We need a six-wheeled planetary rover prototype for our indoor sand yard. The people writing the driving and navigation software have nothing to run it on until the flight vehicle exists. It has to turn on the spot, drive sideways, and get itself out of soft sand where spinning the wheels only digs them in. All six wheels should stay on the ground over rocks up to 200 mm high, with 250 mm clear under the chassis. It should do 100 m/h and manage an hour of hard driving on a charge. The flight wheel is 250 mm across and gives under load without rubber or air, so ours must too.

Parked with the wheels straight it has to fit in a bay 1.7 m by 1.7 m and 2.3 m high, and weigh no more than 125 kg so four of us can lift it. It carries its own computers and battery, plus 150 N of instruments and ballast on top. The vision code expects a stereo pair 150 mm apart that looks around from at least 1.7 m up, with 0.5 kg to spare at the head, and a second pair lower down watching the ground ahead. People will be walking next to it, so I want a stop button on board and one by radio, and nothing may start again by itself after a stop. Later we'll hang a mock body on it, so leave places to fix one.

We build two a year. The work goes to a small machine and sheet-metal shop: no moulds or dies made for this job, and everything put together by hand at the bench. Sand gets everywhere in that yard, so plan for it.

**Design reasoning**

**1. What the brief asks of one wheel**

I plan on 103 kg plus the 150 N on top, so each wheel carries (103 × 9.81 + 150) / 6 = 193 N. Climbing a rock face takes about load times radius, 193 × 0.131 = 25 N m, and twice that when a neighbour lifts off. I rate each wheel at 50 N m, with 70 at peak. At the 131 mm grouser radius that is 382 N of pull, and 534 N at peak. This peak, from a snagged wheel, sizes everything above it.

**2. Keeping six wheels down without a differential**

A rocker-bogie needs a differential across the body, just where the equipment goes. Independent springs change the wheel loads with every rock. I use three free-swinging bogies: one on each side for the front and middle wheels, and one across the rear. The body then rests on three pivots, like a stool, and no drive is needed to level it.

- Side bogies swing ±30°, so their wheels, 570 mm apart, can differ by 570 × sin 30° = 285 mm.
- The rear bogie swings ±20°, which gives about 400 mm.
- Wheelbase and track are both 1,200 mm. Wheel loads are equal when the centre of mass lies 20 mm behind the middle axle.

**3. Steer first, then walk**

To leave soft sand, each wheel must step as well as roll, so each hangs on a 210 mm leg with a powered knee. With the steering below the knee, its axis would tilt at every step. I put it above: the axis stays upright on the beam, and the leg steps in whatever direction the wheel points. The two axes cross, 341 mm above the floor.

The price is clearance. A steered wheel meets its own beam or arm at 30.5° of knee, so the controller stops it at 28° on that side. Unsteered it has ±45°.

**4. One reducer size for wheel and knee**

The wheel's pull acts 341 mm below the knee: 382 × 0.341 = 130 N m, and 182 at peak. A size 25 strain-wave set takes 140 N m on average and 204 at repeated peaks, so it fits the knee, and I use it in the wheel too.

- Wheel: a 0.85 N m gearmotor × 100 × about 0.65 efficiency = 55 N m, at 250 / 100 = 2.5 rpm.
- Knee: 2.8 × 100 × 0.65 = 182 N m, with a power-off brake so that the leg stands without current. At about 20° of swing the wheel's load lifts the peak to 189 N m: the brake holds that, with 0.1 × 48 × 100 = 480, the motor does not. Twice the load makes it 208, at 36°, above the reducer's 204 too, so the controller must cut the wheel's pull while a leg is swung.

**5. Half a turn from a straight push**

Sideways travel needs ±90° of steering. A crank pushed by a linear actuator loses its lever at both ends of that range. A geared motor on the axis would need its own reducer and brake. I let a self-locking actuator push a module 1.5 rack on a 50-tooth gear. The stroke is π × 37.5 = 118 mm of the 127 available.

I rate the steering at 30 N m. With a tenth lost on the way, that asks 30 / 0.0375 / 0.9 = 890 N of the actuator's 1,000. The wheel's peak pull at its 20 mm offset asks 11, and scrubbing adds a few more. Side bogies have an idler between gear and rack, so the actuator lies above the beam; the rear racks mesh directly.

The steering bearings sit 69 mm apart. The lower one sees 534 × 375 / 69 = 2.9 kN, and 3.0 with the knee at 20°, against 3.7 kN static. Twice the load makes it 3.3, at 36°, and the gear's 800 N can add 0.3. This is a slim margin, so larger bearings must be found or the peak pull cut before release.

**6. A wheel that gives without rubber**

Solid rims would not behave like the flight wheel. Three lobed spring bands carry a 0.8 mm stainless tread. Each band has seven turns of 0.3 mm strip, because one thick strip would be overstressed at the same bend. Plates clamp the bands at every rivet, so they do not flex at the holes. Stop discs catch overloads.

I estimate 5 to 7 mm of sag, and 1,500 MPa in the bands when down on the discs, against a proof stress of 1,700. Both figures need testing, and so does the bands' fatigue life.

**7. Leading the pull into the frame**

Beams are riveted boxes, 100 mm deep, with 2 mm skins. Each pivot has two double-row bearings with centres 54 mm apart. A snagged rear wheel acts 600 mm out and 341 mm down: 534 × 0.69 = 369 N m, or 6.8 kN on each bearing. Weight adds about 0.7, against 11 kN static.

The frame is 3 mm box section, 50 × 60 for the beams and 50 × 50 for the posts. Welding would distort it and soften the joints, so plates and bolts join it, and dowels carry the load. Both rear wheels at peak put 1,068 × 0.54 = 577 N m on the rear post. Its 12 mm dowels, 45 mm apart, take about 13.3 kN each: 185 MPa in two 3 mm walls, whose holes bear 276.

**8. Equipment, eyes and the stop**

The deck carries the motor controller and the battery unit. A shelf above holds the computers and the instruments. A 60 mm mast carries a bought pan-tilt unit with the stereo pair, and a second pair is clamped lower down. Tabs on the frame and screws in its posts wait for the mock body.

An enable breaker, the mushroom button, the radio contact and the charge socket form one loop, which holds two contactors in series. Only the reset button closes them again, and a welded contactor bars the reset. Computers stay on.

**9. Cables across moving joints**

Each leg has its own harness, in free loops round the steering axis and the knee. It plugs into the bogie's trunk on the beam, so a leg can be tested on the bench.

**Making, for two a year**

- Wheel and knee housings, hubs, sleeves: turned from 6061, then drilled.
- Legs, blocks, pivot housings: milled 6061. Arms, yokes, rack guides: milled 7075, the yokes after turning.
- Gears and racks: hobbed and milled from pre-hardened 42CrMo4, so nothing warps afterwards.
- Frame members and beam channels: sawn 6063 section, drilled.
- Skins, deck, shelf: laser-cut sheet. Cases: folded 5052 with 0.5 mm of play under the covers for coating and bending scatter.
- Bands and tread: laser-cut and rolled from tempered strip, riveted and never welded, since heat would take the temper out.
- Bought: motors, strain-wave sets, actuators, rails, bearings, seals, encoders, cameras, pan-tilt unit, battery, computers.

**Assembly and service**

1. Rivet each wheel from the hub outward.
2. Build knee and wheel drives. Each motor goes in last, on a carrier that leads its wave generator into the meshed splines.
3. Rivet the beams, then add arms, legs, racks and actuators.
4. Dowel and bolt the frame, slide in the bogies and tighten the locknuts.
5. Fit mast and head, wire the lower cases, then add shelf, computers and outer harnesses.

The battery unit unscrews from below and slides out to the rear. Changing a wheel opens its gearing, so that is bench work.

**Check against the brief**

- Turn on the spot, drive sideways: met, ±90° at all six wheels.
- Walking out of sand: the motion is there; to be tested, with the 28° limit when steered.
- 200 mm rocks: bogie travel met at 285 mm with the body level; grip to be tested. With both rear wheels and one front wheel on such rocks, the body pitches 9.4° against that beam's 20.5°. This uses up the 30°: to be tried on blocks, and the stops cut back if a wheel lifts.
- 250 mm clearance: met with the legs upright, 291 mm under the beams and 278 under the knee housings; sagging wheels take up to 7 of that. Missed with the legs swung 45°, which lowers the rover by about 60 mm. Over rocks the controller therefore keeps the knees straight. Whether the 204 mm left with the wheels sagging and the grousers sunk in will do while it walks is still to be asked of the buyer. Where a 200 mm rock tilts a side beam by 20.5°, that leaves 278 − 7 − 210 × (1 − cos 20.5°) = 258 mm, or 252 with the grousers sunk in, to be checked once the sag is measured.
- 100 m/h: met on firm ground, 0.262 rad/s × 125 mm = 32.75 mm/s, or 118 m/h. In sand, 15% of slip would use up the margin; to be measured.
- Flight wheel: 250 mm met; its spring to be tested.
- One hour's hard driving: to be tested. All wheels at their current limit, with the electronics, draw about 16 A from 20 Ah: 1.25 h. With steering and knees at their limits too it is 39 A, or half an hour: if the test averages above 20 A, a larger pack is needed.
- Bay: met. 1,462 mm over the grousers and about 1.5 m over the cable loops; 1,544 mm wide; about 2.03 m high with the head tilted up.
- 125 kg: 103 kg estimated. Wiring and fasteners may bring it near 112. To be weighed.
- 150 N on the shelf, 0.5 kg at the head: to be load-tested. Loose, either could slide off onto someone, so four M4 screws wait for each: on the shelf beside the computers, 130 × 110 mm apart, and on the camera bar between the cameras, 24 × 76 mm apart. The camera leads arch over the latter and must be led round a load that is fitted there. With all 150 N on those of the shelf, 150 mm right of the middle, the right front and middle wheels carry 150 × 0.15 / 1.2 / 2 = 9 N more each than with it on the centre line, and the left ones as much less. It also lies 382 mm behind the middle axle, so each rear wheel takes 150 × (0.382 + 0.285) / 0.915 / 2 = 55 N of it, 30 above an even share. On a rover balanced without it, that makes 193 + 30 = 223 N: climbing then takes 223 × 0.131 = 29 N m, and 58 when the neighbour lifts off, above the rated 50 but within the 70 at peak.
- Stereo pair: met, 150 mm apart and above 1.9 m even looking 60° down. Lower pair: fitted, looking 15° down; how near it sees the ground is to be checked.
- Stops and no self-restart: met in the circuit; to be proved before the first drive. The radio stop is bought as a set with its hand transmitter, and a lost signal opens the loop too. As the computers stay on, their commands could move the rover the moment it is reset. The leg boards lose their supply at every stop, so they must start up locked and obey nothing until someone gives a new start; the navigation computer must lock the pan-tilt head along with them. That software isn't in the model yet.
- Mock body: fixing points provided.
- Sand: lip seals on wheels and knees, sealed bearings and covered gears. The fan would blow dust over the boards, so it draws its air through a washable mesh filter under its guard; its cooling is to be measured. The air slots of the converter's and the locomotion computer's cases still need such a mesh. Missed at the racks: they run in the open, with wipers on their carriages, and need sweeping. Each must get a cover, against fingers too, and room for it has to be worked out between leg, actuator and cable loops over the whole stroke.
- Weak spots: wheels have no brake, so parking on a slope is to be tested; the spring bands work close to their limit on the discs. After a stop on a slope only friction holds the rover, which the same test must cover, and if it creeps, the wheel motors need brakes like the knees'; to park there, the controller sets the wheels as for turning on the spot, so that they cannot all roll downhill.

**Open points**

The model that follows has no rack covers yet, no mesh on the air slots named above, and too slim a margin at the steering bearings. These hold up its release.

design.py (build123d, millimetres) builds the pieces and their assembly, and ends with product, the parts list, where each made piece names the folder of its shop programs. Its other words: bodies: what moves as one, the first standing still; joins: how the copies of a body hold; joints: a tree, each at 0 in the pose drawn; stops: copies that meet at the end of a range; couples: gears, screws, belts and cables; rolls: how it runs on the floor; order: each copy with the way it comes from, and how far; show: about six seconds of the product at work; along: threaded on before the wire is fixed; carries: the load of its use; yearly: how many are made in a year; spec: the ratings, loads, sizes and flows of such a product; drives: what moves each axis; tools: tool points with their payload; harnesses: wires and cables with their ends, holds and runs, cut to length. Part 1 of 5:

FILE: design.py
"""Six-wheeled Mars rover breadboard: three passive bogies, six legs that steer, walk and drive, and a camera mast.

+x is the rear, -y the rover's left side.
"""
import math
from collections import defaultdict

from build123d import *


# ---------------------------------------------------------------- layout
FRONT_X, MIDDLE_X, REAR_X = -570, 0, 630
STEER_Y = 580  # steering axes from the middle
WHEEL_OFFSET = 20  # wheel's middle outboard of its steering axis
LEG_LENGTH = 210  # knee to axle
ARM_REACH = 120  # steering axis to the middle of the beam's end block
SIDE_X = (FRONT_X + MIDDLE_X) / 2
BEAM_Y = STEER_Y - ARM_REACH
SIDE_HALF, REAR_HALF = (MIDDLE_X - FRONT_X) / 2, BEAM_Y  # pivot to end block
SIDE_SWING, REAR_SWING, STEER_SWING, KNEE_SWING, PAN_SWING = 30, 20, 90, 45, 160
TILT_DOWN, TILT_UP, TILT_DRAWN = 60, 30, 10
KNEE_STEERED = 28  # the controller lets a steered leg swing only so far toward its beam, which the grousers reach at 30.5
SLIP, SNUG = 0.03, 0.01  # play of pilots and spigots, and of the three that centre a flexspline; off the shaft
PIN_OVER, PIN_PRESS, PIN_SLIP = 0.008, -0.02, 0.02  # a hardened m6 dowel, the hole that holds it and the hole that it locates
CLEAR = {3: 3.4, 4: 4.5, 5: 5.5, 6: 6.6}  # ISO 273 medium
CLOSE = {3: 3.2, 6: 6.2}  # where the screws also locate
CLINCH_HOLE = {3: 4.2, 4: 5.4}  # for self-clinching nuts and standoffs

# ---------------------------------------------------------------- wheel: z along the axle, outboard
# Tread and bands sag 5 to 7 mm under the rover and reach the stop discs at 590 to 730 N; they are drawn round and rigid
# Bands: 350 MPa standing, 720 at rated pull, 1110 at peak pull under twice the load, 1500 down on the discs, of a proof stress of 1700.
# Tread: 1170 of 1300, down on the discs.
WHEEL_R, WHEEL_W, TREAD_T = 125, 110, 0.8
TREAD_SEAM, SEAM_SPAN = 52.5, 28  # the tread's ends meet on a strap inside, which the two nearest grousers' rivets hold
GROUSERS, GROUSER_W, GROUSER_H, GROUSER_T, GROUSER_HEEL = 12, 12, 6, 1.5, 7
RIB_W, RIB_T = 8, 1.5  # low grousers, halfway between the tall ones
AXLE_Z = WHEEL_R + GROUSER_H
KNEE_Z = AXLE_Z + LEG_LENGTH
WHEEL_RIVET, WHEEL_RIVET_HOLE = 2.5, 2.6
HUB_R, HUB_BORE_R, HUB_MOUTH, HUB_FLANGE_R, HUB_FLANGE_T = 60, 57, 66, 65, 8
HUB_PCD, HUB_SCREWS, HUB_PILOT, HUB_FLAT = 122, 6, 14, HUB_R - 0.15
PAD_W, PAD_T = 8, 2  # plates on both faces of a band at each fixing, so that it does not bend at the rivet hole
BAND_T, BAND_W, BAND_Z, LOBES, LOBE_R, BAND_FLAT = 0.3, 20, 45, 3, 48, 6
PLIES, WRAP_PLIES, PLY_PITCH = 4, 3, 0.35  # each band is a strip wound four times round, inside a wrap of three more turns
BAND_PACK = (PLIES + WRAP_PLIES - 1) * PLY_PITCH + BAND_T
MIDDLE_RIVETS = (-12, 12)
RIB_RIVETS = (-27.5, 27.5)
GROUSER_RIVETS = sorted((-BAND_Z, *RIB_RIVETS, *MIDDLE_RIVETS, BAND_Z))
DISC_R, DISC_T, DISC_Z, DISC_COLLAR, DISC_WALL, DISC_RIVET_Z = 94, 3, 33, 11, 2, 7
DISC_HOLES, DISC_HOLE_D, DISC_PCD = 16, 25, 156

# ---------------------------------------------------------------- strain wave set, size 25, and gearmotor
WAVE_RATIO, SPLINE_R, SPLINE_W, SPLINE_PCD, SPLINE_SCREWS, SPLINE_START = 100, 42.5, 10, 75, 12, 15
CUP_R, CUP_LOW, CUP_BOSS_R, CUP_BOSS_T, CUP_BORE_R, CUP_PCD, CUP_SCREWS = 31.5, 22, 20, 5, 10, 30, 8
CUP_PIN, CUP_PIN_PCD, CUP_PINS, CUP_PIN_START = 4, 33, 4, 22.5
GENERATOR_TOP, GENERATOR_HUB_R, GENERATOR_SET_Z = 15.5, 12.5, 13
CLAMP_T, CLAMP_PILOT = 6, 11
MOTOR_WALL, MOTOR_FACE, MOTOR_SINK = 17, 23, 3  # the wall that carries the motor, from the spline's cup side
MOTOR_R, MOTOR_GEAR, MOTOR_CAN, MOTOR_CAP = 16, 40, 58, 22
MOTOR_SHAFT_R, MOTOR_SHAFT, MOTOR_FLAT, MOTOR_BOSS_R, MOTOR_PCD = 3, 22, 2.5, 8, 26
MOTOR_LEAD_Z, MOTOR_LEAD_R = -109, 19

# ---------------------------------------------------------------- wheel drive, in the wheel's frame
DRIVE_WAVE_Z = -27
RACE_R, WHEEL_RACE_R, WHEEL_RACE_W, WHEEL_RACES = 40, 50, 10, (20, 66)  # bearings 61816
SEAL_R, SEAL_OUT_R, SEAL_W, SEAL_RING_W = 42.5, 50, 5, 9
LEG_Z, DRIVE_PCD, LEG_SCREWS, REGISTER_R = 85, 72, 8, 31.5  # the wave generator passes through the register
SLEEVE_FLANGE_T = 4
CAN_R, CAN_BORE_R, CAN_END, CAN_FLANGE_T, LEAD_HOLE = 26, 24.5, 162, 3, 16
LEAD_BORE, LEAD_BOOT = 4, 5  # the grommet in that hole closes on the lead's glue-lined shrink sleeve, and keeps sand out
STEM_R, STEM_BORE_R, STEM_LAND = 23, 20, 8  # the sleeve goes on inside the drive housing and carries the motor
CAP_R, CAP_H, CAP_T = 28, 10, 2
CAP_SPIGOT, CAP_RING_R, CAP_CORD, CAP_GROOVE, CAP_LEAD_IN = 8, 22.75, 2, 2.7, 2  # the O-ring is squeezed by an eighth
LEG_T, LEG_FLOOR, LEG_WALL, LEG_FOOT_R, LEG_TOP_R, LEG_DISC_R = 26, 4, 3.5, 48, 38, 43
LEG_RIB, LEG_BLOCK = (62, 66), (102, 127)  # cross ribs, from the axle
SHIN_SCREW = 29  # two screws in the upper rib
POCKET_SCREWS = (52, 41)  # and four in the corners beside it
STOP_LUG_R, STOP_LUG_T = 8, 10

# ---------------------------------------------------------------- knee: z along its axis, outboard of the steering axis
NECK_R, NECK_Z, NECK_PILOT_R, NECK_PCD = 28, 13, 18, 46
COLLAR_R, COLLAR_T, COLLAR_PCD, COLLAR_ANGLES = 46, 5, 82, [90 * k + a for k in range(4) for a in (30, 60)]  # the neck's flange
KNEE_DOWEL = 5  # two in each joint that carries the knee's torque
KNEE_R, KNEE_BODY_Z, KNEE_FLANGE_R, KNEE_FLANGE_Z, KNEE_FACE = 47, 50, 62.5, 85, 96
KNEE_WAVE_Z, KNEE_RACE_R, KNEE_RACE_W, KNEE_NIP = 73, 48, 8, 0.2  # the outer ring stands proud, and the retainer clamps it
RETAINER_T, RETAINER_LIP, RETAINER_PCD, RETAINER_SCREWS, RETAINER_SINK = 7, 2, 113, 8, 3.2
OUTPUT_Z, OUTPUT_PILOT_R, OUTPUT_PCD, OUTPUT_NOSE, OUTPUT_SET_Z = LEG_Z + WHEEL_OFFSET, 22, 56, 158, 152
STOP_ANGLES, STOP_PIN = (6, 120), (6, 30)  # they locate the retainer; the leg's side and its lug meet them 4 degrees past its range
BRACKET_ANGLE, BRACKET_SPREAD, BRACKET_W, BRACKET_TOP, BRACKET_T = 45, 5.5, 32, 166, 4
BRACKET_DOWEL, BRACKET_DOWEL_SPREAD = 4, 12  # with the encoder's pilot they hold it within 0.3 of the knee's axis
ENCODER_R, ENCODER_H, ENCODER_PCD, ENCODER_SHAFT_R, ENCODER_SHAFT = 32, 22, 40, 3, 22
ENCODER_PILOT, ENCODER_PILOT_H = 12, 2  # enters an H7 hole in what carries it
ENCODER_WELL, ENCODER_GAP = 12, 1.5  # the magnet on the shaft turns in the well without touching

# ---------------------------------------------------------------- steering: z up from the knee axis, +y inboard
ARM_W, ARM_T, ARM_Z, ARM_EYE_R, ARM_BOLT, ARM_DOWEL, ARM_DOWEL_SEAT = 42, 12, 30, 23.5, 11, 8, 14
TRUNNION_R, TRUNNION_RACE_R, TRUNNION_RACE_W, TRUNNION_SHOULDER = 10, 18.5, 9, 12  # bearings 6904
MODULE, TEETH, BACKLASH, GEAR_Z, GEAR_W = 1.5, 50, 0.12, 56, 10
PITCH_R = MODULE * TEETH / 2
GEAR_HUB_R, GEAR_HUB_Z, GEAR_BORE_R, GEAR_SET_Z = 16, 43, 8, 52
KEY_W, KEY_L, KEY_Z, KEY_DEPTH, KEYWAY_TOP = 5, 20, 54, 3, GEAR_BORE_R + 2.3  # DIN 6885 A
IDLER_Y, STUD_R, BUSH_R, STUD_PILOT_R, STUD_PILOT, GUIDE_DOWEL, GUIDE_DOWEL_Y = 2 * PITCH_R, 6, 8, 7, 4, 5, 97
PLATE_Z, PLATE_T = 68, 3  # top of the gear cover, which carries the encoder
HOOD_Z, HOOD_R, HOOD_WALL, HOOD_FACE, HOOD_SCREW = 55, 43, 2.5, 35, (35, 29)  # its skirt; face and screws from the gear that drives the rack
RACK_BACK, RACK_H, RACK_END, RACK_TAIL, RACK_POST, RACK_GAPS = 7.5, 16, 76, 123, 11, 36  # teeth and rail outlast the actuator's whole stroke
# A miniature 9 profile rail on the rack's back runs in two ball carriages: 1.9 kN each at peak push, of 4 kN static
RAIL_L, RAIL_W, RAIL_H, RAIL_PITCH, RAIL_SEAT, RAIL_Z = 210, 9, 6.5, 20, 1, 66
CARRIAGE_L, CARRIAGE_W, CARRIAGE_H, CARRIAGE_GAP, CARRIAGE_HOLES, CARRIAGE_PITCH = 39.9, 20, 10, 2, (16, 15), 40.5
GUIDE_WALL, GUIDE_HALF, GUIDE_FOOT, GUIDE_TABLE = 5.5, 33, 6, 4
ROD_Z, ROD_R, LUG_REACH, LUG_T, LUG_BALL_R = 95, 6.35, 276, 14, 6.5
# The eye turns on an ISO 7379 shoulder screw, whose shoulder stands in an H7 seat of the post: 340 MPa of bending and 175 on the seat at peak push
ANCHOR_D, ANCHOR_L, ANCHOR_THREAD, ANCHOR_NECK, ANCHOR_PLAY = 8, 25, 11, 2.6, 0.2
POST_HOLE = SIDE_HALF - LUG_REACH
BACKING_L, BACKING_W, BACKING_T = 100, 26, 8  # spreads the post's load inside the beam
TUBE_W, TUBE_END, PUSHER_MOTOR_Z, PUSHER_CAP, PUSHER_STROKE, PLUG_X = 27, 251, 49, (160, 188), 127, 36.5
ROD_TAIL, ROD_END, STROKE = 130, LUG_REACH + RACK_END, 2 * math.radians(STEER_SWING) * PITCH_R
END_SWITCH_X, END_SWITCH_SPAN = 158, 121  # the actuator's two switches cut its motor 2.4 degrees past the range, short of its stroke's ends
REAR_OFFSET = PITCH_R + RACK_BACK  # the rear racks mesh without an idler
REAR_SLANT = math.degrees(math.atan2(REAR_OFFSET, LUG_REACH))
REAR_POST = STEER_Y - math.hypot(REAR_OFFSET, LUG_REACH) - POST_HOLE
REAR_SHIFT = math.radians(REAR_SLANT - 360 / TEETH) * PITCH_R  # brings a rear rack's teeth into mesh

# ---------------------------------------------------------------- beams: x along, -y the outer face
BEAM_H, BEAM_CORE, SKIN_T, BEAM_SHORT = 100, 35, 2, 29
BEAM_FACE = BEAM_CORE / 2 + SKIN_T
CHANNEL_H, CHANNEL_T, RIVET_PITCH, RIVET_Z, BEAM_RIVET, BEAM_RIVET_HOLE = 15, 2, 25, 42, 3, 3.1
BLOCK_TONGUE, BLOCK_INNER, BLOCK_OUTER = 76, [(x, z) for x in (44, 68) for z in (-14, 14)], [(35, z) for z in (-22, 0, 22)]
BLOCK_DOWEL, BLOCK_DOWELS = 5, [(36, 0), (70, 0)]  # in the inner skin: they keep the rack in line with its actuator
OUTER_DOWEL, OUTER_DOWELS = 8, [(43, 14), (68, -13)]
PIVOT_BLOCK_L, PIVOT_PCD = 110, 33
BEAM_TIE_X = -231  # a cable tie round the left beam's front end
FORK_L, FORK_W, FORK_T, FORK_H, FORK_SCREW = 112, 48, 14, 30, 46  # bogie stop

# ---------------------------------------------------------------- pivots: z along the shaft, from the beam's middle to its outer face
# Two double-row bearings 3005, 11 kN static: a rear wheel at its peak pull puts 7.4 kN on each
SHAFT_R, PIVOT_RACE_R, PIVOT_RACE_W, SHAFT_FLANGE_R, SHAFT_FLANGE_T = 12.5, 23.5, 16, 21, 3
HOUSING_W, HOUSING_L, HOUSING_NEAR, HOUSING_TOP, PLUG_H, PLUG_SHIFT = 60, 70, 35, 34, 40, 10
HOUSING_FAR = HOUSING_NEAR + HOUSING_L
PLUG_SCREWS, PLUG_SCREW_Z = (-12.5, 12.5), 12  # side by side in each flank of the post
LOCKNUT_W, SHAFT_NOSE, SHAFT_END, SHAFT_SET, COVER_H, COVER_PCD, COVER_GRIP = 7, 114, 123, 119, 24, 55, 8

# ---------------------------------------------------------------- frame
BOX_W, BOX_H, BOX_T, FRAME_TOP, MITRE = 50, 60, 3, 636, 35
FRAME_LOW, FRAME_MID = FRAME_TOP - BOX_H, FRAME_TOP - BOX_H / 2
POST_Y = BEAM_Y - HOUSING_NEAR - HOUSING_L / 2 + PLUG_SHIFT
POST_X = REAR_X - HOUSING_NEAR - HOUSING_L / 2 - PLUG_SHIFT
POST_L = FRAME_LOW - KNEE_Z - HOUSING_TOP
NOSE_X, CHEEK_T = -535, 3
CRUSH_TUBE = {5: (8, BOX_W - BOX_T), 6: (10, BOX_H - BOX_T)}  # round each bolt through a box section, passed through one wall
CORNER_BEAM_BOLTS, CORNER_POST_BOLTS = [(-36, 14), (-36, 46)], [(-12.5, -38), (12.5, -38)]  # outward, up
# The bolts only clamp. Dowels, reamed in one jig, carry the rear wheels' 580 N m: 13.3 kN each, 185 MPa in holes that bear 276
CORNER_DOWEL, CORNER_BEAM_DOWELS, CORNER_POST_DOWELS = 12, [(-62, 30), (-10, 22)], [(0, -15), (0, -60)]
CHEEK_REACH, CHEEK_DROP = 80, 78
BODY_SCREWS = [(-12.5, -10), (12.5, -10)]  # in each post's outer face, for the mock body's bracket: across, up
CROSS_BOLTS, SPINE_BOLTS = (-85, -40, 40, 85), (-85, -45, 45, 85)  # from the crossing
CROSSING_DOWEL, CROSS_DOWELS, SPINE_DOWELS = 10, [(-62, 0), (62, 0)], [(65, -12), (65, 12)]  # they lead that moment on: along each beam, across
DECK_BOLTS = (20, 260, 470)
TAB_W, TAB_H, TAB_Z, TAB_X, TAB_Y, TAB_BOLT, TAB_BOLT_Z, TAB_HOLE = 58, 92, 522, 352, 170, 18, 78, (13, 56)
DECK_T, DECK_FRONT, DECK_STEP, DECK_REAR, DECK_NARROW, DECK_WIDE = 4, -350, 70, 510, 180, 240
DECK_TOP = FRAME_TOP + DECK_T
SHELF_Z, SHELF_T, SHELF_FRONT, SHELF_REAR = 765, 4, 52, 556
SHELF_TOP = SHELF_Z + SHELF_T
SHELF_LOAD_AT, SHELF_LOAD_HOLES = (382, 150), (130, 110)  # screws that wait for instruments and ballast
STRAP_XS = {s: (136, 316, last) for s, last in ((-1, 459), (1, 392))}  # left, right; the last on the right stands ahead of the power unit's buttons
STRAP_Y, STRAP_W, STRAP_T, STRAP_LIP, STRAP_SCREW_IN, STRAP_SCREW_X = 245, 40, 2, 24, 15, 11
PERCH_Y, PERCH_W, PERCH_T, PERCH_FOOT, PERCH_X, PERCH_TOP, PERCH_END, RADIO_X = -120, 70, 3, 528, 566, 858, 664, 620
PERCH_SCREWS, PERCH_FLANGE, PERCH_RELIEF = [(540, -22), (540, 22)], 16, 20

# ---------------------------------------------------------------- cases: middle x, y, floor z; length, width, height; depth of the cover's skirt
CASE_T, CASE_PLAY, CASE_LIP, FOOT_H, FOOT_IN = 1.5, 0.5, 18, 10, 16  # the play takes two coats of powder and the brake's scatter
COVER_SEAT = 2 * CASE_T - math.sqrt(CASE_T**2 - (CASE_T - CASE_PLAY)**2)  # below its top, a cover rests with its bends on the walls
CONTROL = dict(at=(-203, 0, DECK_TOP + FOOT_H), size=(286, 360, 182), skirt=54)
POWER = dict(at=(291, 0, DECK_TOP + FOOT_H), size=(432, 468, 94), skirt=18)
PALE = dict(at=(181, -50, SHELF_TOP), size=(256, 300, 57), skirt=0)
NAVIGATION = dict(at=(150, -45, SHELF_TOP + PALE["size"][2]), size=(192, 270, 96), skirt=0)
STACK = dict(at=(468, -80, SHELF_TOP), size=(162, 250, 68), skirt=0, rim=8)
STACK_SLOTS = [(41, 43, 48), (22, 12, 96)]  # in the upper case's side: x, z, length
MODULE_SIZE, MODULE_HOLES, MODULE_LIFT, SOCKET_W, SOCKET_H = (110, 170), (98, 158), 20, 140, 18
FAN_X, FAN_Z, FAN_W, FAN_T, FAN_PITCH, FILTER_T, GUARD_T = 80, 29, 40, 10, 32, 3, 2
DUCT_AT, DUCT_SIZE = (185, -45), (70, 100)  # lets the fan's air up into the navigation computer's case
SWITCH_XS, SWITCH_Z, SWITCH_CUT = (-182, -100, -76), 50, (16, 42)
METER_X, METER_Z, METER_CUT = 126, 36, (38, 24)
CHARGE_AT, CHARGE_R, CHARGE_DEPTH = (-195, 34), 8, 14  # charger socket in the rear wall: y, z
STOP_X, RESET_X, STOP_Z = 190, 143, 46  # mushroom and reset buttons on the right side, behind its last strap
HATCH_AT, HATCH_CUT, HATCH_SIZE, HATCH_SCREW = (-65, 46), (112, 46), (136, 56), 62  # before the fuses, between two straps
RIM_H, RIM_T = 8, 5  # along the controller's sides, under its cover
STRIP_Z, STRIP_SCREW_Z = (1, 17), 10  # along the foot of the power case's sides
CONTACTOR_ATS, CONTACTOR_R, CONTACTOR_H, CONTACTOR_EAR, CONTACTOR_STUD = [(-120, -30), (-175, -30)], 18, 46, 24, 9
BATTERY_SIZE, BATTERY_AT, BATTERY_EAR = (170, 260, 76), (70, -20), 10
BOARD_T, LEG_BOARD, LEG_BOARD_HOLES, LEG_BOARD_YS, BOARD_LIFT, BOARD_STEP = 1.6, (100, 100), (72, 90), (-110, 0, 110), 30, 50
POWER_BOARD, POWER_BOARD_HOLES, POWER_BOARD_AT, POWER_LIFT = (170, 100), (160, 90), (HATCH_AT[0], 172), 20
LEAD_PITCH = 14  # of the two leads that are soldered into that board
FUSE_POST = (6, 20, 0)  # a fifth post under that board takes the push on its fuses
GROMMET_R, GROMMET_BORE_R = 15, 12

# ---------------------------------------------------------------- mast and head
MAST_X, MAST_R, MAST_T, MAST_TOP = -460, 30, 2, 1812
MAST_BASE_R, MAST_BASE_T, MAST_SQUARE, SOCKET_R, SOCKET_L, GUSSET_T = 80, 8, 80, 34, 92, 4
MAST_BOLT = MAST_SQUARE / math.sqrt(2)
MAST_Z = DECK_TOP + MAST_BASE_T
MAST_PINS, MAST_BOND = (25, 70), 0.2  # the gap takes the scatter of drawn tube to EN 754, and epoxy fills it
FLANGE_DOWEL, FLANGE_DOWEL_Z = 4, -14  # clocks the head
FLANGE_R, FLANGE_T, FLANGE_SOCKET = 65, 5, 28
HEAD_Z = MAST_TOP + FLANGE_T
PAN_R, PAN_H, PAN_PCD, TILT_Z, CRADLE_H = 45, 78, 104, 128, 30
BASELINE, BAR_W, BAR_L, BAR_T, CRADLE_HOLES = 150, 40, 200, 6, (24, 30)
HEAD_LOAD_HOLES = (24, 76)  # screws that wait for a further load at the head
CAMERA_W, CAMERA_L, CAMERA_FOOT, CAMERA_HOLES = 30, 42, 3, (24, 38)
CLAMP_Z, CLAMP_H, CLAMP_DEPTH, CLAMP_SLIT, CLAMP_BOLT, CLAMP_BOLT_ZS, CLAMP_EAR = 853, 44, 42, 3, 44, (10, 34), 11
PLATFORM_X, PLATFORM_T, PLATFORM_SCREWS = 55, 4, [(35, -20), (35, 20)]
WEDGE_L, WEDGE_W, WEDGE_H, WEDGE_TILT, WEDGE_SCREW = 50, 46, 34, 15, 14

LOW = (Align.CENTER, Align.CENTER, Align.MIN)
UP, DOWN, FORE, AFT, LEFT, RIGHT = (0, 0, 1), (0, 0, -1), (-1, 0, 0), (1, 0, 0), (0, -1, 0), (0, 1, 0)


# ---------------------------------------------------------------- features
def polar(r, angle, z=0):
    return (r * math.cos(math.radians(angle)), r * math.sin(math.radians(angle)), z)


def circle_of(d, count, z=0, start=0):
    return [polar(d / 2, start + 360 * k / count, z) for k in range(count)]


def corners(size, z=0, at=(0, 0)):
    return [(at[0] + i * size[0] / 2, at[1] + j * size[1] / 2, z) for i in (-1, 1) for j in (-1, 1)]


def facing(point, way):
    return Plane(origin=point, z_dir=way).location


def rods(points, way, d, length, mode=Mode.ADD):
    with Locations(*[facing(p, way) for p in points]):
        Cylinder(d / 2, length, align=LOW, mode=mode)


def drill(points, way, d, depth):
    rods(points, way, d, depth, Mode.SUBTRACT)


def drill_radial(r, spots, d, depth):
    """Holes from radius r toward the z axis, at each (angle, z)."""
    with Locations(*[facing(polar(r, a, z), polar(-1, a)) for a, z in spots]):
        Cylinder(d / 2, depth, align=LOW, mode=Mode.SUBTRACT)


def block(x, y, z, mode=Mode.ADD, radius=0):
    """A block between two x, two y and two z, with upright edges of that radius."""
    with BuildSketch(Plane.XY.offset(z[0])) as plan:
        with Locations((sum(x) / 2, sum(y) / 2)):
            RectangleRounded(x[1] - x[0], y[1] - y[0], radius) if radius else Rectangle(x[1] - x[0], y[1] - y[0])
    extrude(plan.sketch, z[1] - z[0], mode=mode)


def chamfered(profile):
    """The corners (r, z) of a turned section; a third number is a chamfer on that corner."""
    points = []
    for before, here, after in zip(profile[-1:] + profile[:-1], profile, profile[1:] + profile[:1]):
        for other in (before, after) if len(here) > 2 else ():
            share = here[2] / math.dist(here[:2], other[:2])
            points.append((here[0] + (other[0] - here[0]) * share, here[1] + (other[1] - here[1]) * share))
        points += [here] * (len(here) == 2)
    return points


def outline(points, plane=Plane.XY):
    """A closed sketch through corners (u, v); a third number is a radius on that corner."""
    if sum(a[0] * b[1] - a[1] * b[0] for a, b in zip(points, points[1:] + points[:1])) < 0:
        points = points[::-1]
    with BuildSketch(plane) as plan:
        Polygon(*[p[:2] for p in points], align=None)
        for p in points:
            if len(p) > 2:
                fillet(plan.vertices().sort_by_distance((*p[:2], 0))[0], p[2])
    return plan.sketch


def turn(profile, mode=Mode.ADD):
    revolve(outline(chamfered(profile), Plane.XZ), Axis.Z, mode=mode)


def ring(bore_r, outer_r, length, edge=0.3):
    return [(outer_r, 0, edge), (outer_r, length, edge), (bore_r, length, edge), (bore_r, 0, edge)]


def turned(profile):
    with BuildPart() as piece:
        turn(profile)
    return piece.part


# ---------------------------------------------------------------- wheel
HUB_FLOOR = DRIVE_WAVE_Z - CUP_LOW
HUB = [(HUB_R, -WHEEL_W / 2, 1), (HUB_R, HUB_MOUTH - HUB_FLANGE_T), (HUB_FLANGE_R, HUB_MOUTH - HUB_FLANGE_T, 0.5), (HUB_FLANGE_R, HUB_MOUTH, 0.5),
       (HUB_BORE_R, HUB_MOUTH, 0.5), (HUB_BORE_R, HUB_FLOOR), (CUP_BORE_R, HUB_FLOOR), (CUP_BORE_R, -WHEEL_W / 2)]
LOBE_ANGLES = [90 + 360 * k / LOBES for k in range(LOBES)]
BAND_TURN = 180 / LOBES  # the middle band's lobes lie between the outer bands'
HUB_FIXINGS = [(a + BAND_TURN, s * BAND_Z) for a in LOBE_ANGLES for s in (-1, 1)] + [(a, z) for a in LOBE_ANGLES for z in MIDDLE_RIVETS]
DISC_ANGLES = [a + BAND_TURN / 2 for a in LOBE_ANGLES]
GROUSER_ANGLES = [360 * k / GROUSERS for k in range(GROUSERS)]
RIB_ANGLES = [a + 180 / GROUSERS for a in GROUSER_ANGLES]
TREAD_HOLES = [(a, z) for a in GROUSER_ANGLES for z in GROUSER_RIVETS] + [(a, z) for a in RIB_ANGLES for z in RIB_RIVETS]


def make_hub():
    with BuildPart() as hub:
        turn(HUB)
        with BuildSketch(Plane.XY.offset(-WHEEL_W / 2)):  # flats for the pads
            with PolarLocations(HUB_FLAT, 2 * LOBES, LOBE_ANGLES[0]):
                Rectangle(1, 2 * PAD_W, align=(Align.MIN, Align.CENTER))
        extrude(amount=WHEEL_W, mode=Mode.SUBTRACT)
        drill(circle_of(CUP_PCD, CUP_SCREWS, HUB_FLOOR), DOWN, CLEAR[5], 10)
        drill(circle_of(HUB_PCD, HUB_SCREWS, HUB_MOUTH), DOWN, 3, HUB_FLANGE_T - 1.5)
        drill_radial(HUB_R + 1, HUB_FIXINGS + [(a, s * (DISC_Z - DISC_RIVET_Z)) for a in DISC_ANGLES for s in (-1, 1)], WHEEL_RIVET_HOLE, 6)
    return hub.part


STOP_DISC = [(DISC_R, 0, 0.5), (DISC_R, DISC_T, 0.5), (HUB_R + DISC_WALL, DISC_T), (HUB_R + DISC_WALL, DISC_COLLAR, 0.3),
             (HUB_R + 0.05, DISC_COLLAR, 0.5), (HUB_R + 0.05, 0, 0.5)]


def make_stop_disc():
    with BuildPart() as disc:
        turn(STOP_DISC)
        drill(circle_of(DISC_PCD, DISC_HOLES), UP, DISC_HOLE_D, DISC_T)
        drill_radial(HUB_R + DISC_WALL + 1, [(a, DISC_RIVET_Z) for a in DISC_ANGLES], WHEEL_RIVET_HOLE, 5)
    return disc.part


BAND_SEAT, BAND_RIM = HUB_FLAT + PAD_T, WHEEL_R - TREAD_T - PAD_T - 0.07  # the pads' faces that a band lies between
BAND_LAP = LOBE_ANGLES[0] - BAND_TURN  # the ends of both strips lie in this trough


def band_path(wrap):
    """The middle of a band's strip, or of its wrap, from the inner end, as (length, degrees turned) of each straight and arc."""
    lobe = Vector(polar(BAND_RIM - BAND_PACK + BAND_T / 2 - LOBE_R, BAND_TURN)) + polar(PAD_W / 2, BAND_TURN - 90)
    x, y, _ = lobe - Vector(BAND_SEAT + BAND_T / 2, PAD_W / 2)
    trough_r = (x**2 + y**2 - LOBE_R**2 - BAND_FLAT**2) / (2 * (LOBE_R + x))
    rise = math.atan2(y, trough_r - x) - math.atan2(BAND_FLAT, LOBE_R + trough_r)
    arc = lambda r, angle: (r * math.radians(abs(angle)), angle)
    path = [(PAD_W, 0)]
    for ply in range(PLIES * wrap, PLIES + WRAP_PLIES * wrap):
        trough, lobe = arc(trough_r - ply * PLY_PITCH, -math.degrees(rise)), arc(LOBE_R + ply * PLY_PITCH, BAND_TURN + math.degrees(rise))
        coil = [trough, (BAND_FLAT, 0), lobe, (PAD_W, 0), lobe, (BAND_FLAT, 0), trough, (PAD_W, 0)] * LOBES
        down, up = wrap * PLY_PITCH, (wrap + 1) * PLY_PITCH  # off the band's end, and onto the turn before
        coil[1], coil[-3] = ((BAND_FLAT - step / math.sin(rise), 0) for step in (down, up))
        path += [(down / math.tan(rise), 0)] * wrap + [*coil[:-1], (up / math.tan(rise), 0), coil[-1]]
    return path


def band_start(wrap, outward):
    """The strip's inner end, that far out from its middle."""
    return Vector(polar(BAND_SEAT + (PLIES + 1) * PLY_PITCH * wrap + BAND_T / 2 + outward, BAND_LAP)) + polar(PAD_W / 2, BAND_LAP - 90)


def band_side(wrap, outward):
    at, heading, edges = band_start(wrap, outward), BAND_LAP + 90, []
    for length, angle in band_path(wrap):
        if angle:
            r = length / math.radians(angle) + outward
            points = [at + polar(r, heading + 90) + polar(r, heading - 90 + k * angle / 2) for k in range(3)]
        else:
            points = [at, at + polar(length, heading)]
        edges.append(Edge.make_three_point_arc(*points) if angle else Edge.make_line(*points))
        at, heading = points[-1], heading + angle
    return edges


def spring_band(width, wrap=False):
    inner, outer = band_side(wrap, -BAND_T / 2), band_side(wrap, BAND_T / 2)
    section = Face(Wire([Edge.make_line(inner[0] @ 0, outer[0] @ 0), *outer, Edge.make_line(outer[-1] @ 1, inner[-1] @ 1), *inner[::-1]]))
    with BuildPart() as band:
        extrude(section.moved(Pos(0, 0, -width / 2)), width, dir=UP)
        rows = MIDDLE_RIVETS if width > BAND_W else (0,)
        drill_radial(WHEEL_R, [(a + k * BAND_TURN, z) for a in LOBE_ANGLES for k in (0, 1) for z in rows], WHEEL_RIVET_HOLE, WHEEL_R - HUB_R)
    return band.part


def make_outer_band():
    return spring_band(BAND_W)


def make_middle_band():
    return spring_band(2 * BAND_W)


def make_outer_wrap():
    return spring_band(BAND_W, wrap=True)


def make_middle_wrap():
    return spring_band(2 * BAND_W, wrap=True)


def rivet_strip(length, width, thickness, holes):
    with BuildPart() as strip:
        block((-length / 2, length / 2), (-width / 2, width / 2), (0, thickness), radius=1)
        drill([(x, 0, 0) for x in holes], UP, WHEEL_RIVET_HOLE, thickness)
    return strip.part


def make_short_pad():
    return rivet_strip(BAND_W, PAD_W, PAD_T, (0,))


def make_long_pad():
    return rivet_strip(2 * BAND_W, PAD_W, PAD_T, MIDDLE_RIVETS)


def make_low_grouser():
    return rivet_strip(WHEEL_W, RIB_W, RIB_T, RIB_RIVETS)


def make_tall_grouser():
    with BuildPart() as grouser:
        block((-WHEEL_W / 2, WHEEL_W / 2), (-GROUSER_HEEL, GROUSER_W - GROUSER_HEEL), (0, GROUSER_T))
        block((-WHEEL_W / 2, WHEEL_W / 2), (-GROUSER_HEEL, GROUSER_T - GROUSER_HEEL), (0, GROUSER_H))
        drill([(x, 0, 0) for x in GROUSER_RIVETS], UP, WHEEL_RIVET_HOLE, GROUSER_T)
    return grouser.part


def make_tread():
    with BuildPart() as tread:
        Cylinder(WHEEL_R, WHEEL_W, rotation=(0, 0, TREAD_SEAM))
        Cylinder(WHEEL_R - TREAD_T, WHEEL_W, rotation=(0, 0, TREAD_SEAM), mode=Mode.SUBTRACT)
        drill_radial(WHEEL_R + 1, TREAD_HOLES, WHEEL_RIVET_HOLE, 3)
    return tread.part


SEAM_START = TREAD_SEAM - SEAM_SPAN / 2
SEAM_HOLES = [(a, z) for a, z in TREAD_HOLES if 0 < a - SEAM_START < SEAM_SPAN]


def make_seam_strap():
    with BuildPart() as strap:
        with BuildSketch(Plane.XZ.rotated((0, 0, SEAM_START))):
            with Locations((WHEEL_R - 1.5 * TREAD_T, 0)):
                Rectangle(TREAD_T, WHEEL_W)
        revolve(axis=Axis.Z, revolution_arc=SEAM_SPAN)
        drill_radial(WHEEL_R, SEAM_HOLES, WHEEL_RIVET_HOLE, 3)
    return strap.part


# ---------------------------------------------------------------- wheel drive and leg
DRIVE_SEAT, DRIVE_WALL, DRIVE_FACE = (DRIVE_WAVE_Z + z for z in (SPLINE_W, MOTOR_WALL, MOTOR_FACE))
DRIVE_HOUSING = [(45, DRIVE_SEAT - 4, 0.5), (45, DRIVE_FACE - 1), (REGISTER_R + 3, DRIVE_FACE - 1), (REGISTER_R + 3, WHEEL_RACES[0] - 4),
                 (SEAL_R, WHEEL_RACES[0] - 4), (SEAL_R, WHEEL_RACES[0], 0.3), (RACE_R, WHEEL_RACES[0]), (RACE_R, LEG_Z, 0.6),
                 (REGISTER_R, LEG_Z, 0.8), (REGISTER_R, DRIVE_WALL), (CUP_R + 1.5, DRIVE_WALL),
                 (CUP_R + 1.5, DRIVE_SEAT), (SPLINE_R, DRIVE_SEAT), (SPLINE_R, DRIVE_SEAT - 4, 0.5)]


def make_drive_housing():
    with BuildPart() as housing:
        turn(DRIVE_HOUSING)
        drill(circle_of(DRIVE_PCD, LEG_SCREWS, LEG_Z, 22.5), DOWN, 4, 13)
        drill(circle_of(SPLINE_PCD, SPLINE_SCREWS, DRIVE_SEAT, SPLINE_START), UP, 4, 13)
    return housing.part


SLEEVE_END, SLEEVE_SEAT_R = WHEEL_RACES[1] + WHEEL_RACE_W + SEAL_W, WHEEL_RACE_R - 0.04  # the turning outer rings are shrunk in
BEARING_SLEEVE = [(53, WHEEL_RACES[0], 0.5), (53, HUB_MOUTH - HUB_PILOT), (HUB_BORE_R - SNUG / 2, HUB_MOUTH - HUB_PILOT, 1), (HUB_BORE_R - SNUG / 2, HUB_MOUTH),
                  (HUB_FLANGE_R, HUB_MOUTH, 0.3), (HUB_FLANGE_R, HUB_MOUTH + SLEEVE_FLANGE_T, 0.5), (54, HUB_MOUTH + SLEEVE_FLANGE_T), (54, SLEEVE_END, 0.5),
                  (SLEEVE_SEAT_R, SLEEVE_END, 0.5), (SLEEVE_SEAT_R, WHEEL_RACES[1]), (48, WHEEL_RACES[1]), (48, WHEEL_RACES[0] + WHEEL_RACE_W),
                  (SLEEVE_SEAT_R, WHEEL_RACES[0] + WHEEL_RACE_W), (SLEEVE_SEAT_R, WHEEL_RACES[0], 0.5)]


def make_bearing_sleeve():
    with BuildPart() as sleeve:
        turn(BEARING_SLEEVE)
        drill(circle_of(HUB_PCD, HUB_SCREWS, HUB_MOUTH), UP, CLEAR[3], SLEEVE_FLANGE_T)
    return sleeve.part


SEAL_RING = ring(RACE_R + 0.03, SEAL_R, SEAL_RING_W, 0.5)  # faced to suit, so that it nips the inner ring; the lip runs on it
RACE_SPACER = ring(RACE_R + 0.1, SEAL_R, WHEEL_RACES[1] - WHEEL_RACES[0] - WHEEL_RACE_W)


def make_race_spacer():
    return turned(RACE_SPACER)


def make_seal_ring():
    return turned(SEAL_RING)


CLAMP_RING = [(CUP_BORE_R - SNUG / 2, -CLAMP_PILOT, 0.5), (CUP_BORE_R - SNUG / 2, 0), (CUP_BOSS_R - 0.5, 0, 0.5), (CUP_BOSS_R - 0.5, CLAMP_T, 0.5),
              (0, CLAMP_T), (0, -2), (2.5, -2), (2.5, -CLAMP_PILOT)]  # its centre hole is blind, to keep sand out of the gearing


def make_clamp_ring():
    with BuildPart() as clamp:
        turn(CLAMP_RING)
        drill(circle_of(CUP_PCD, CUP_SCREWS), UP, 5, CLAMP_T)
    return clamp.part


CAN_Z = LEG_Z + LEG_FLOOR
CAN_PILOT_R, CAN_MOUTH_R = REGISTER_R - SLIP / 2, CAN_BORE_R + CAP_LEAD_IN * math.tan(math.radians(20))
MOTOR_SLEEVE = [(CAN_PILOT_R, DRIVE_WALL, 1), (CAN_PILOT_R, DRIVE_WALL + STEM_LAND), (STEM_R, DRIVE_WALL + STEM_LAND), (STEM_R, CAN_Z - STEM_LAND),
                (CAN_PILOT_R - 0.8, CAN_Z - STEM_LAND), (CAN_PILOT_R, CAN_Z - STEM_LAND + 0.8), (CAN_PILOT_R, CAN_Z), (41, CAN_Z, 0.3), (41, CAN_Z + CAN_FLANGE_T, 0.3),
                (CAN_R, CAN_Z + CAN_FLANGE_T), (CAN_R, CAN_END, 0.3), (CAN_MOUTH_R, CAN_END), (CAN_BORE_R, CAN_END - CAP_LEAD_IN), (CAN_BORE_R, CAN_Z),
                (STEM_BORE_R, CAN_Z), (STEM_BORE_R, DRIVE_FACE), (MOTOR_BOSS_R, DRIVE_FACE), (MOTOR_BOSS_R, DRIVE_WALL)]


def make_motor_sleeve():
    with BuildPart() as sleeve:
        turn(MOTOR_SLEEVE)
        drill(circle_of(DRIVE_PCD, LEG_SCREWS, CAN_Z, 22.5), UP, CLEAR[4], CAN_FLANGE_T)
        drill(circle_of(MOTOR_PCD, 4, DRIVE_WALL, 45), UP, CLEAR[3], 7)
        drill(circle_of(MOTOR_PCD, 4, DRIVE_WALL, 45), UP, 6.5, MOTOR_SINK)
        drill_radial(CAN_R + 1, [(90, DRIVE_FACE - MOTOR_LEAD_Z)], LEAD_HOLE, 6)  # passes the motor's plug
    return sleeve.part


CAP_PLUG_R, CAP_RING_Z = CAN_BORE_R - 0.1, -4.5
DRIVE_CAP = [(CAP_PLUG_R, -CAP_SPIGOT, 0.5), (CAP_PLUG_R, CAP_RING_Z - CAP_GROOVE / 2), (CAP_RING_R, CAP_RING_Z - CAP_GROOVE / 2),
             (CAP_RING_R, CAP_RING_Z + CAP_GROOVE / 2), (CAP_PLUG_R, CAP_RING_Z + CAP_GROOVE / 2), (CAP_PLUG_R, 0), (CAP_R, 0, 0.3), (CAP_R, CAP_H, 1),
             (0, CAP_H), (0, CAP_H - CAP_T), (CAP_RING_R - CAP_T, CAP_H - CAP_T), (CAP_RING_R - CAP_T, -CAP_SPIGOT, 0.3)]


def make_drive_cap():
    return turned(DRIVE_CAP)


def leg_plan(inset, z):
    """The leg's outline, that much smaller all round: it tapers from the axle to the upper cross rib."""
    foot, top = LEG_FOOT_R - inset, LEG_TOP_R - inset
    lean = math.degrees(math.atan2(LEG_BLOCK[1], top) - math.acos(foot / math.hypot(top, LEG_BLOCK[1])))
    with BuildSketch(Plane.XY.offset(z)) as plan:
        with BuildLine():
            ThreePointArc(polar(foot, 180 - lean), (0, -foot), polar(foot, lean))
            Polyline(polar(foot, lean), (top, LEG_BLOCK[1]), (top, LEG_LENGTH))
            ThreePointArc((top, LEG_LENGTH), (0, LEG_LENGTH + top), (-top, LEG_LENGTH))
            Polyline((-top, LEG_LENGTH), (-top, LEG_BLOCK[1]), polar(foot, 180 - lean))
        make_face()
        if inset:
            for low, high in (LEG_RIB, LEG_BLOCK):
                with Locations((0, (low + high) / 2)):
                    Rectangle(2 * LEG_FOOT_R, high - low, mode=Mode.SUBTRACT)
            fillet([v for v in plan.vertices() if LEG_RIB[0] - 1 < v.Y < LEG_BLOCK[1] + 1], 6.5)
    return plan.sketch


def lug_plan(disc):
    """The leg's outline with its stop lug, and with the disc that covers the knee's seal ring."""
    with BuildSketch() as plan:
        add(leg_plan(0, 0))
        with Locations((0, LEG_LENGTH)):
            with Locations((-RETAINER_PCD / 4, 0)):
                SlotCenterToCenter(RETAINER_PCD / 2, 2 * STOP_LUG_R)
            if disc:
                Circle(LEG_DISC_R)
        roots = [v for v in plan.vertices() if abs(math.hypot(v.X, v.Y - LEG_LENGTH) - (LEG_DISC_R if disc else LEG_TOP_R)) < 1]
        fillet([v for v in roots if abs(v.Y - LEG_LENGTH) > 1], 6.5)
    return plan.sketch


def make_leg():
    with BuildPart() as leg:
        extrude(leg_plan(0, 0), LEG_T)
        extrude(lug_plan(False), STOP_LUG_T)
        extrude(lug_plan(True), LEG_FLOOR)
        extrude(leg_plan(LEG_WALL, LEG_FLOOR), LEG_T, mode=Mode.SUBTRACT)
        drill([(-RETAINER_PCD / 2, LEG_LENGTH, 0)], UP, CLEAR[6], STOP_LUG_T)
        drill(corners(POCKET_SCREWS, 0, (0, sum(LEG_BLOCK) / 2)), UP, 4, LEG_FLOOR)
        drill([(0, 0, 0)], UP, 2 * REGISTER_R, LEG_FLOOR)
        drill([(0, LEG_LENGTH, 0)], UP, 2 * OUTPUT_PILOT_R, LEG_FLOOR)
        drill(circle_of(DRIVE_PCD, LEG_SCREWS, 0, 22.5), UP, CLEAR[4], LEG_FLOOR)
        with Locations((0, LEG_LENGTH, 0)):
            drill(circle_of(OUTPUT_PCD, LEG_SCREWS, 0, 22.5), UP, CLEAR[4], LEG_FLOOR)
            drill(circle_of(OUTPUT_PCD, 2), UP, KNEE_DOWEL + PIN_SLIP, LEG_FLOOR)
        drill([(s * SHIN_SCREW, sum(LEG_BLOCK) / 2, LEG_T) for s in (-1, 1)], DOWN, 4, 9)
    return leg.part


# ---------------------------------------------------------------- knee
KNEE_SEAT, KNEE_WALL, KNEE_MOTOR = (KNEE_WAVE_Z - z for z in (SPLINE_W, MOTOR_WALL, MOTOR_FACE))
KNEE_RACE_Z = KNEE_FACE - KNEE_RACE_W
WINDOW_W, WINDOW_Z, WINDOW_FLOOR = 12, KNEE_WAVE_Z - GENERATOR_SET_Z, KNEE_R - 3
KNEE_BORE_R, KNEE_RIM, COLLAR_Z = CUP_R + 1.5, KNEE_FACE - KNEE_NIP, KNEE_BODY_Z - COLLAR_T
KNEE_HOUSING = [(KNEE_R, KNEE_BODY_Z, 0.5), (KNEE_R, KNEE_FLANGE_Z), (KNEE_FLANGE_R, KNEE_FLANGE_Z, 0.5), (KNEE_FLANGE_R, KNEE_RIM, 0.3),
                (KNEE_RACE_R, KNEE_RIM, 0.5), (KNEE_RACE_R, KNEE_RACE_Z), (45, KNEE_RACE_Z), (45, KNEE_RACE_Z - 1), (43, KNEE_RACE_Z - 1),
                (43, KNEE_SEAT + 6), (SPLINE_R, KNEE_SEAT + 5), (SPLINE_R, KNEE_SEAT), (KNEE_BORE_R, KNEE_SEAT), (KNEE_BORE_R, KNEE_BODY_Z, 0.8)]


def bracket_pair(spread, z, angle=BRACKET_ANGLE):
    """The encoder bracket's two screws or two dowels."""
    return [polar(RETAINER_PCD / 2, angle + s * spread, z) for s in (-1, 1)]


def make_knee_housing():
    with BuildPart() as housing:
        turn(KNEE_HOUSING)
        drill([polar(COLLAR_PCD / 2, a, KNEE_BODY_Z) for a in COLLAR_ANGLES], UP, 4, 10)
        drill(circle_of(COLLAR_PCD, 2, KNEE_BODY_Z, 90), UP, KNEE_DOWEL + PIN_PRESS, 9)
        drill(circle_of(SPLINE_PCD, SPLINE_SCREWS, KNEE_SEAT, SPLINE_START), DOWN, 4, KNEE_SEAT - KNEE_BODY_Z)
        drill(circle_of(RETAINER_PCD, RETAINER_SCREWS, KNEE_FACE, 22.5), DOWN, 3, KNEE_FACE - KNEE_FLANGE_Z)
        drill(bracket_pair(BRACKET_SPREAD, KNEE_FACE), DOWN, CLEAR[4], KNEE_FACE - KNEE_FLANGE_Z)
        drill([polar(RETAINER_PCD / 2, a, KNEE_FACE) for a in STOP_ANGLES], DOWN, STOP_PIN[0] + PIN_PRESS, KNEE_FACE - KNEE_FLANGE_Z)
        for s in (-1, 1):  # windows, each with a plugged grease port
            with BuildSketch(Plane.YZ.offset(s * WINDOW_FLOOR)):
                with Locations((0, WINDOW_Z)):
                    RectangleRounded(WINDOW_W, WINDOW_W, 2.6)
            extrude(amount=s * KNEE_R, mode=Mode.SUBTRACT)
        drill_radial(WINDOW_FLOOR, [(a, WINDOW_Z) for a in (0, 180)], 4, 13)
    return housing.part


NECK_TIP, NECK_CUP_R, NECK_NOTCH, NOTCH_FLOOR = KNEE_SEAT - 1, 28, 7, KNEE_WALL + 0.5  # the spigot is longer than the wave generator is wide, and leads it into the cup
KNEE_NECK = [(NECK_PILOT_R - SLIP / 2, NECK_Z - 4, 0.4), (NECK_PILOT_R - SLIP / 2, NECK_Z), (NECK_R, NECK_Z, 0.5), (NECK_R, COLLAR_Z, 2),
             (COLLAR_R, COLLAR_Z, 0.5), (COLLAR_R, KNEE_BODY_Z, 0.3), (KNEE_BORE_R - SLIP / 2, KNEE_BODY_Z), (KNEE_BORE_R - SLIP / 2, NECK_TIP, 0.8),
             (NECK_CUP_R, NECK_TIP, 0.3), (NECK_CUP_R, KNEE_WALL), (MOTOR_BOSS_R, KNEE_WALL), (MOTOR_BOSS_R, KNEE_MOTOR, 0.3),
             (MOTOR_R + 0.5, KNEE_MOTOR), (MOTOR_R + 0.5, NECK_Z - 4, 0.4)]

def make_knee_neck():
    with BuildPart() as neck:
        turn(KNEE_NECK)
        block((-COLLAR_R, COLLAR_R), (-NECK_NOTCH / 2, NECK_NOTCH / 2), (NOTCH_FLOOR, NECK_TIP), Mode.SUBTRACT)  # way to the generator's set screw
        drill(circle_of(NECK_PCD, 4, NECK_Z, 45), UP, 5, 14)
        drill(circle_of(NECK_PCD, 2, NECK_Z), UP, KNEE_DOWEL + PIN_PRESS, 12)
        drill([polar(COLLAR_PCD / 2, a, COLLAR_Z) for a in COLLAR_ANGLES], UP, CLEAR[4], COLLAR_T)
        drill(circle_of(COLLAR_PCD, 2, COLLAR_Z, 90), UP, KNEE_DOWEL + PIN_SLIP, COLLAR_T)
        drill(circle_of(MOTOR_PCD, 4, KNEE_WALL, 45), DOWN, CLEAR[3], 7)
        drill(circle_of(MOTOR_PCD, 4, KNEE_WALL, 45), DOWN, 6.5, MOTOR_SINK)
    return neck.part


OUTPUT_FLOOR = KNEE_WAVE_Z + CUP_LOW
OUTPUT_BORE_Z = BRACKET_TOP - ENCODER_SHAFT - 3
KNEE_OUTPUT = [(42, KNEE_RACE_Z - 3, 0.3), (42, KNEE_RACE_Z, 0.3), (RACE_R, KNEE_RACE_Z), (RACE_R, OUTPUT_Z, 0.6),
               (OUTPUT_PILOT_R - SLIP / 2, OUTPUT_Z), (OUTPUT_PILOT_R - SLIP / 2, OUTPUT_Z + LEG_FLOOR, 0.5), (9, OUTPUT_Z + LEG_FLOOR), (9, OUTPUT_NOSE, 0.5),
               (ENCODER_SHAFT_R, OUTPUT_NOSE), (ENCODER_SHAFT_R, OUTPUT_BORE_Z), (0, OUTPUT_BORE_Z), (0, OUTPUT_FLOOR + 7), (CUP_BORE_R, OUTPUT_FLOOR + 7),
               (CUP_BORE_R, OUTPUT_FLOOR, 0.3), (CUP_R + 1.5, OUTPUT_FLOOR), (CUP_R + 1.5, KNEE_RACE_Z - 3, 0.5)]


def make_knee_output():
    with BuildPart() as output:
        turn(KNEE_OUTPUT)
        drill(circle_of(CUP_PCD, CUP_SCREWS, OUTPUT_FLOOR), UP, CLEAR[5], 15)
        drill(circle_of(CUP_PIN_PCD, CUP_PINS, OUTPUT_FLOOR, CUP_PIN_START), UP, CUP_PIN + PIN_PRESS, 9)
        drill(circle_of(OUTPUT_PCD, 2, OUTPUT_FLOOR), UP, KNEE_DOWEL + PIN_PRESS, OUTPUT_Z - OUTPUT_FLOOR)
        drill(circle_of(OUTPUT_PCD, LEG_SCREWS, OUTPUT_FLOOR, 22.5), UP, 4, OUTPUT_Z - OUTPUT_FLOOR)
        drill_radial(10, [(270, OUTPUT_SET_Z)], 3, 9)
    return output.part


RETAINER = [(KNEE_FLANGE_R, 0, 0.3), (KNEE_FLANGE_R, RETAINER_T, 0.5), (SEAL_OUT_R, RETAINER_T, 0.5), (SEAL_OUT_R, RETAINER_LIP), (45.5, RETAINER_LIP), (45.5, 0)]


def make_knee_retainer():
    with BuildPart() as retainer:
        turn(RETAINER)
        drill(circle_of(RETAINER_PCD, RETAINER_SCREWS, 0, 22.5), UP, CLEAR[3], RETAINER_T)
        drill(circle_of(RETAINER_PCD, RETAINER_SCREWS, RETAINER_T, 22.5), DOWN, 6.5, RETAINER_SINK)
        drill(bracket_pair(BRACKET_SPREAD, 0), UP, CLEAR[4], RETAINER_T)
        drill(bracket_pair(BRACKET_DOWEL_SPREAD, 0), UP, BRACKET_DOWEL + PIN_PRESS, RETAINER_T)
        drill([polar(RETAINER_PCD / 2, a) for a in STOP_ANGLES], UP, STOP_PIN[0] + PIN_SLIP, RETAINER_T)
    return retainer.part


def make_encoder_bracket():
    foot, plate = KNEE_FACE + RETAINER_T, BRACKET_TOP - BRACKET_T
    with BuildPart() as bracket:
        block((SEAL_OUT_R + 0.5, KNEE_FLANGE_R - 1), (-BRACKET_W / 2, BRACKET_W / 2), (foot, plate))
        block((0, KNEE_FLANGE_R - 1), (-BRACKET_W / 2, BRACKET_W / 2), (plate, BRACKET_TOP))
        rods([(0, 0, plate)], UP, 2 * ENCODER_R - 4, BRACKET_T)
        fillet([e for e in bracket.edges().filter_by(Axis.Z) if 20 < e.center().X < ENCODER_R], 10)
        drill([(0, 0, plate)], UP, ENCODER_PILOT, BRACKET_T)
        drill(circle_of(ENCODER_PCD, 4, plate), UP, 3, BRACKET_T)
        drill(bracket_pair(BRACKET_SPREAD, foot, 0), UP, 4, 11)
        drill(bracket_pair(BRACKET_DOWEL_SPREAD, foot, 0), UP, BRACKET_DOWEL + PIN_SLIP, 7)
    return bracket.part


# ---------------------------------------------------------------- steering
GEAR_TOP = GEAR_Z + GEAR_W
YOKE_R, YOKE_BORE_Z = 32, PLATE_Z + PLATE_T - ENCODER_SHAFT - 3
TRUNNION_TIGHT = TRUNNION_R + 0.006  # m5 under the lower bearing
YOKE = [(TRUNNION_TIGHT, -ARM_Z - ARM_T, 0.5), (TRUNNION_TIGHT, -ARM_Z), (TRUNNION_SHOULDER, -ARM_Z), (TRUNNION_SHOULDER, 1 - ARM_Z),
        (YOKE_R, 1 - ARM_Z, 3), (YOKE_R, ARM_Z - 1, 3), (TRUNNION_SHOULDER, ARM_Z - 1), (TRUNNION_SHOULDER, ARM_Z), (TRUNNION_R, ARM_Z),
        (TRUNNION_R, GEAR_HUB_Z, 0.5), (GEAR_BORE_R - SLIP / 2, GEAR_HUB_Z), (GEAR_BORE_R - SLIP / 2, GEAR_TOP, 0.5),
        (ENCODER_SHAFT_R, GEAR_TOP), (ENCODER_SHAFT_R, YOKE_BORE_Z), (0, YOKE_BORE_Z), (0, -ARM_Z - ARM_T)]


def key_plan():
    with BuildSketch(Plane.ZX.offset(GEAR_BORE_R - KEY_DEPTH)) as plan:
        with Locations((KEY_Z, 0)):
            SlotOverall(KEY_L, KEY_W)
    return plan.sketch


def make_yoke():
    with BuildPart() as yoke:
        turn(YOKE)
        block((-YOKE_R - 1, YOKE_R + 1), (-NECK_Z, NECK_Z), (-GEAR_TOP, GEAR_TOP + 1), Mode.INTERSECT)
        drill([(0, -NECK_Z, 0)], RIGHT, 2 * NECK_PILOT_R, 2 * NECK_Z)
        drill([(x, -NECK_Z, z) for x, z, _ in circle_of(NECK_PCD, 4, 0, 45)], RIGHT, CLEAR[5], 2 * NECK_Z)
        drill([(s * NECK_PCD / 2, -NECK_Z, 0) for s in (-1, 1)], RIGHT, KNEE_DOWEL + PIN_SLIP, 2 * NECK_Z)
        extrude(key_plan(), KEY_W, mode=Mode.SUBTRACT)
        drill_radial(GEAR_BORE_R + 1, [(270, GEAR_SET_Z)], 3, GEAR_BORE_R)
    return yoke.part


ARM_BOLTS = [p[:2] for p in corners((2 * ARM_BOLT, 2 * ARM_BOLT), 0, (0, ARM_REACH))]
ARM_DOWELS = [(0, ARM_REACH + s * ARM_BOLT) for s in (-1, 1)]  # 210 MPa in shear when the wheel pulls at its peak


def steering_arm(upper):
    """The face toward the yoke lies on z = 0."""
    with BuildPart() as arm:
        block((-ARM_W / 2, ARM_W / 2), (0, ARM_REACH + ARM_W / 2), (0, ARM_T))
        fillet(arm.edges().filter_by(Axis.Z).group_by(Axis.Y)[-1], 3)
        rods([(0, 0, 0)], UP, 2 * ARM_EYE_R, ARM_T)
        fillet([e for e in arm.edges().filter_by(Axis.Z) if 1 < e.center().Y < ARM_EYE_R], 10)
        drill([(0, 0, 0)], UP, 2 * TRUNNION_RACE_R, TRUNNION_RACE_W)
        drill([(0, 0, 0)], UP, 2 * TRUNNION_RACE_R - 4, ARM_T)
        Cone(TRUNNION_RACE_R + 0.4, TRUNNION_RACE_R, 0.4, align=LOW, mode=Mode.SUBTRACT)
        drill([(x, y, 0) for x, y in ARM_BOLTS], UP, CLEAR[6], ARM_T)
        drill([(x, y, 0) for x, y in ARM_DOWELS], UP, ARM_DOWEL + PIN_SLIP, ARM_T)
        block((-14, 14), (26, 56 if upper else 94), (0, 8), Mode.SUBTRACT, 7)
        if upper:
            drill([(0, IDLER_Y, 0)], UP, CLEAR[6], ARM_T)
            drill([(0, IDLER_Y, ARM_T)], DOWN, 2 * STUD_PILOT_R, STUD_PILOT + 0.5)
            drill([(0, GUIDE_DOWEL_Y, 0)], UP, GUIDE_DOWEL + PIN_SLIP, ARM_T)
    return arm.part


def make_upper_arm():
    return steering_arm(True)


def make_lower_arm():
    return steering_arm(False)
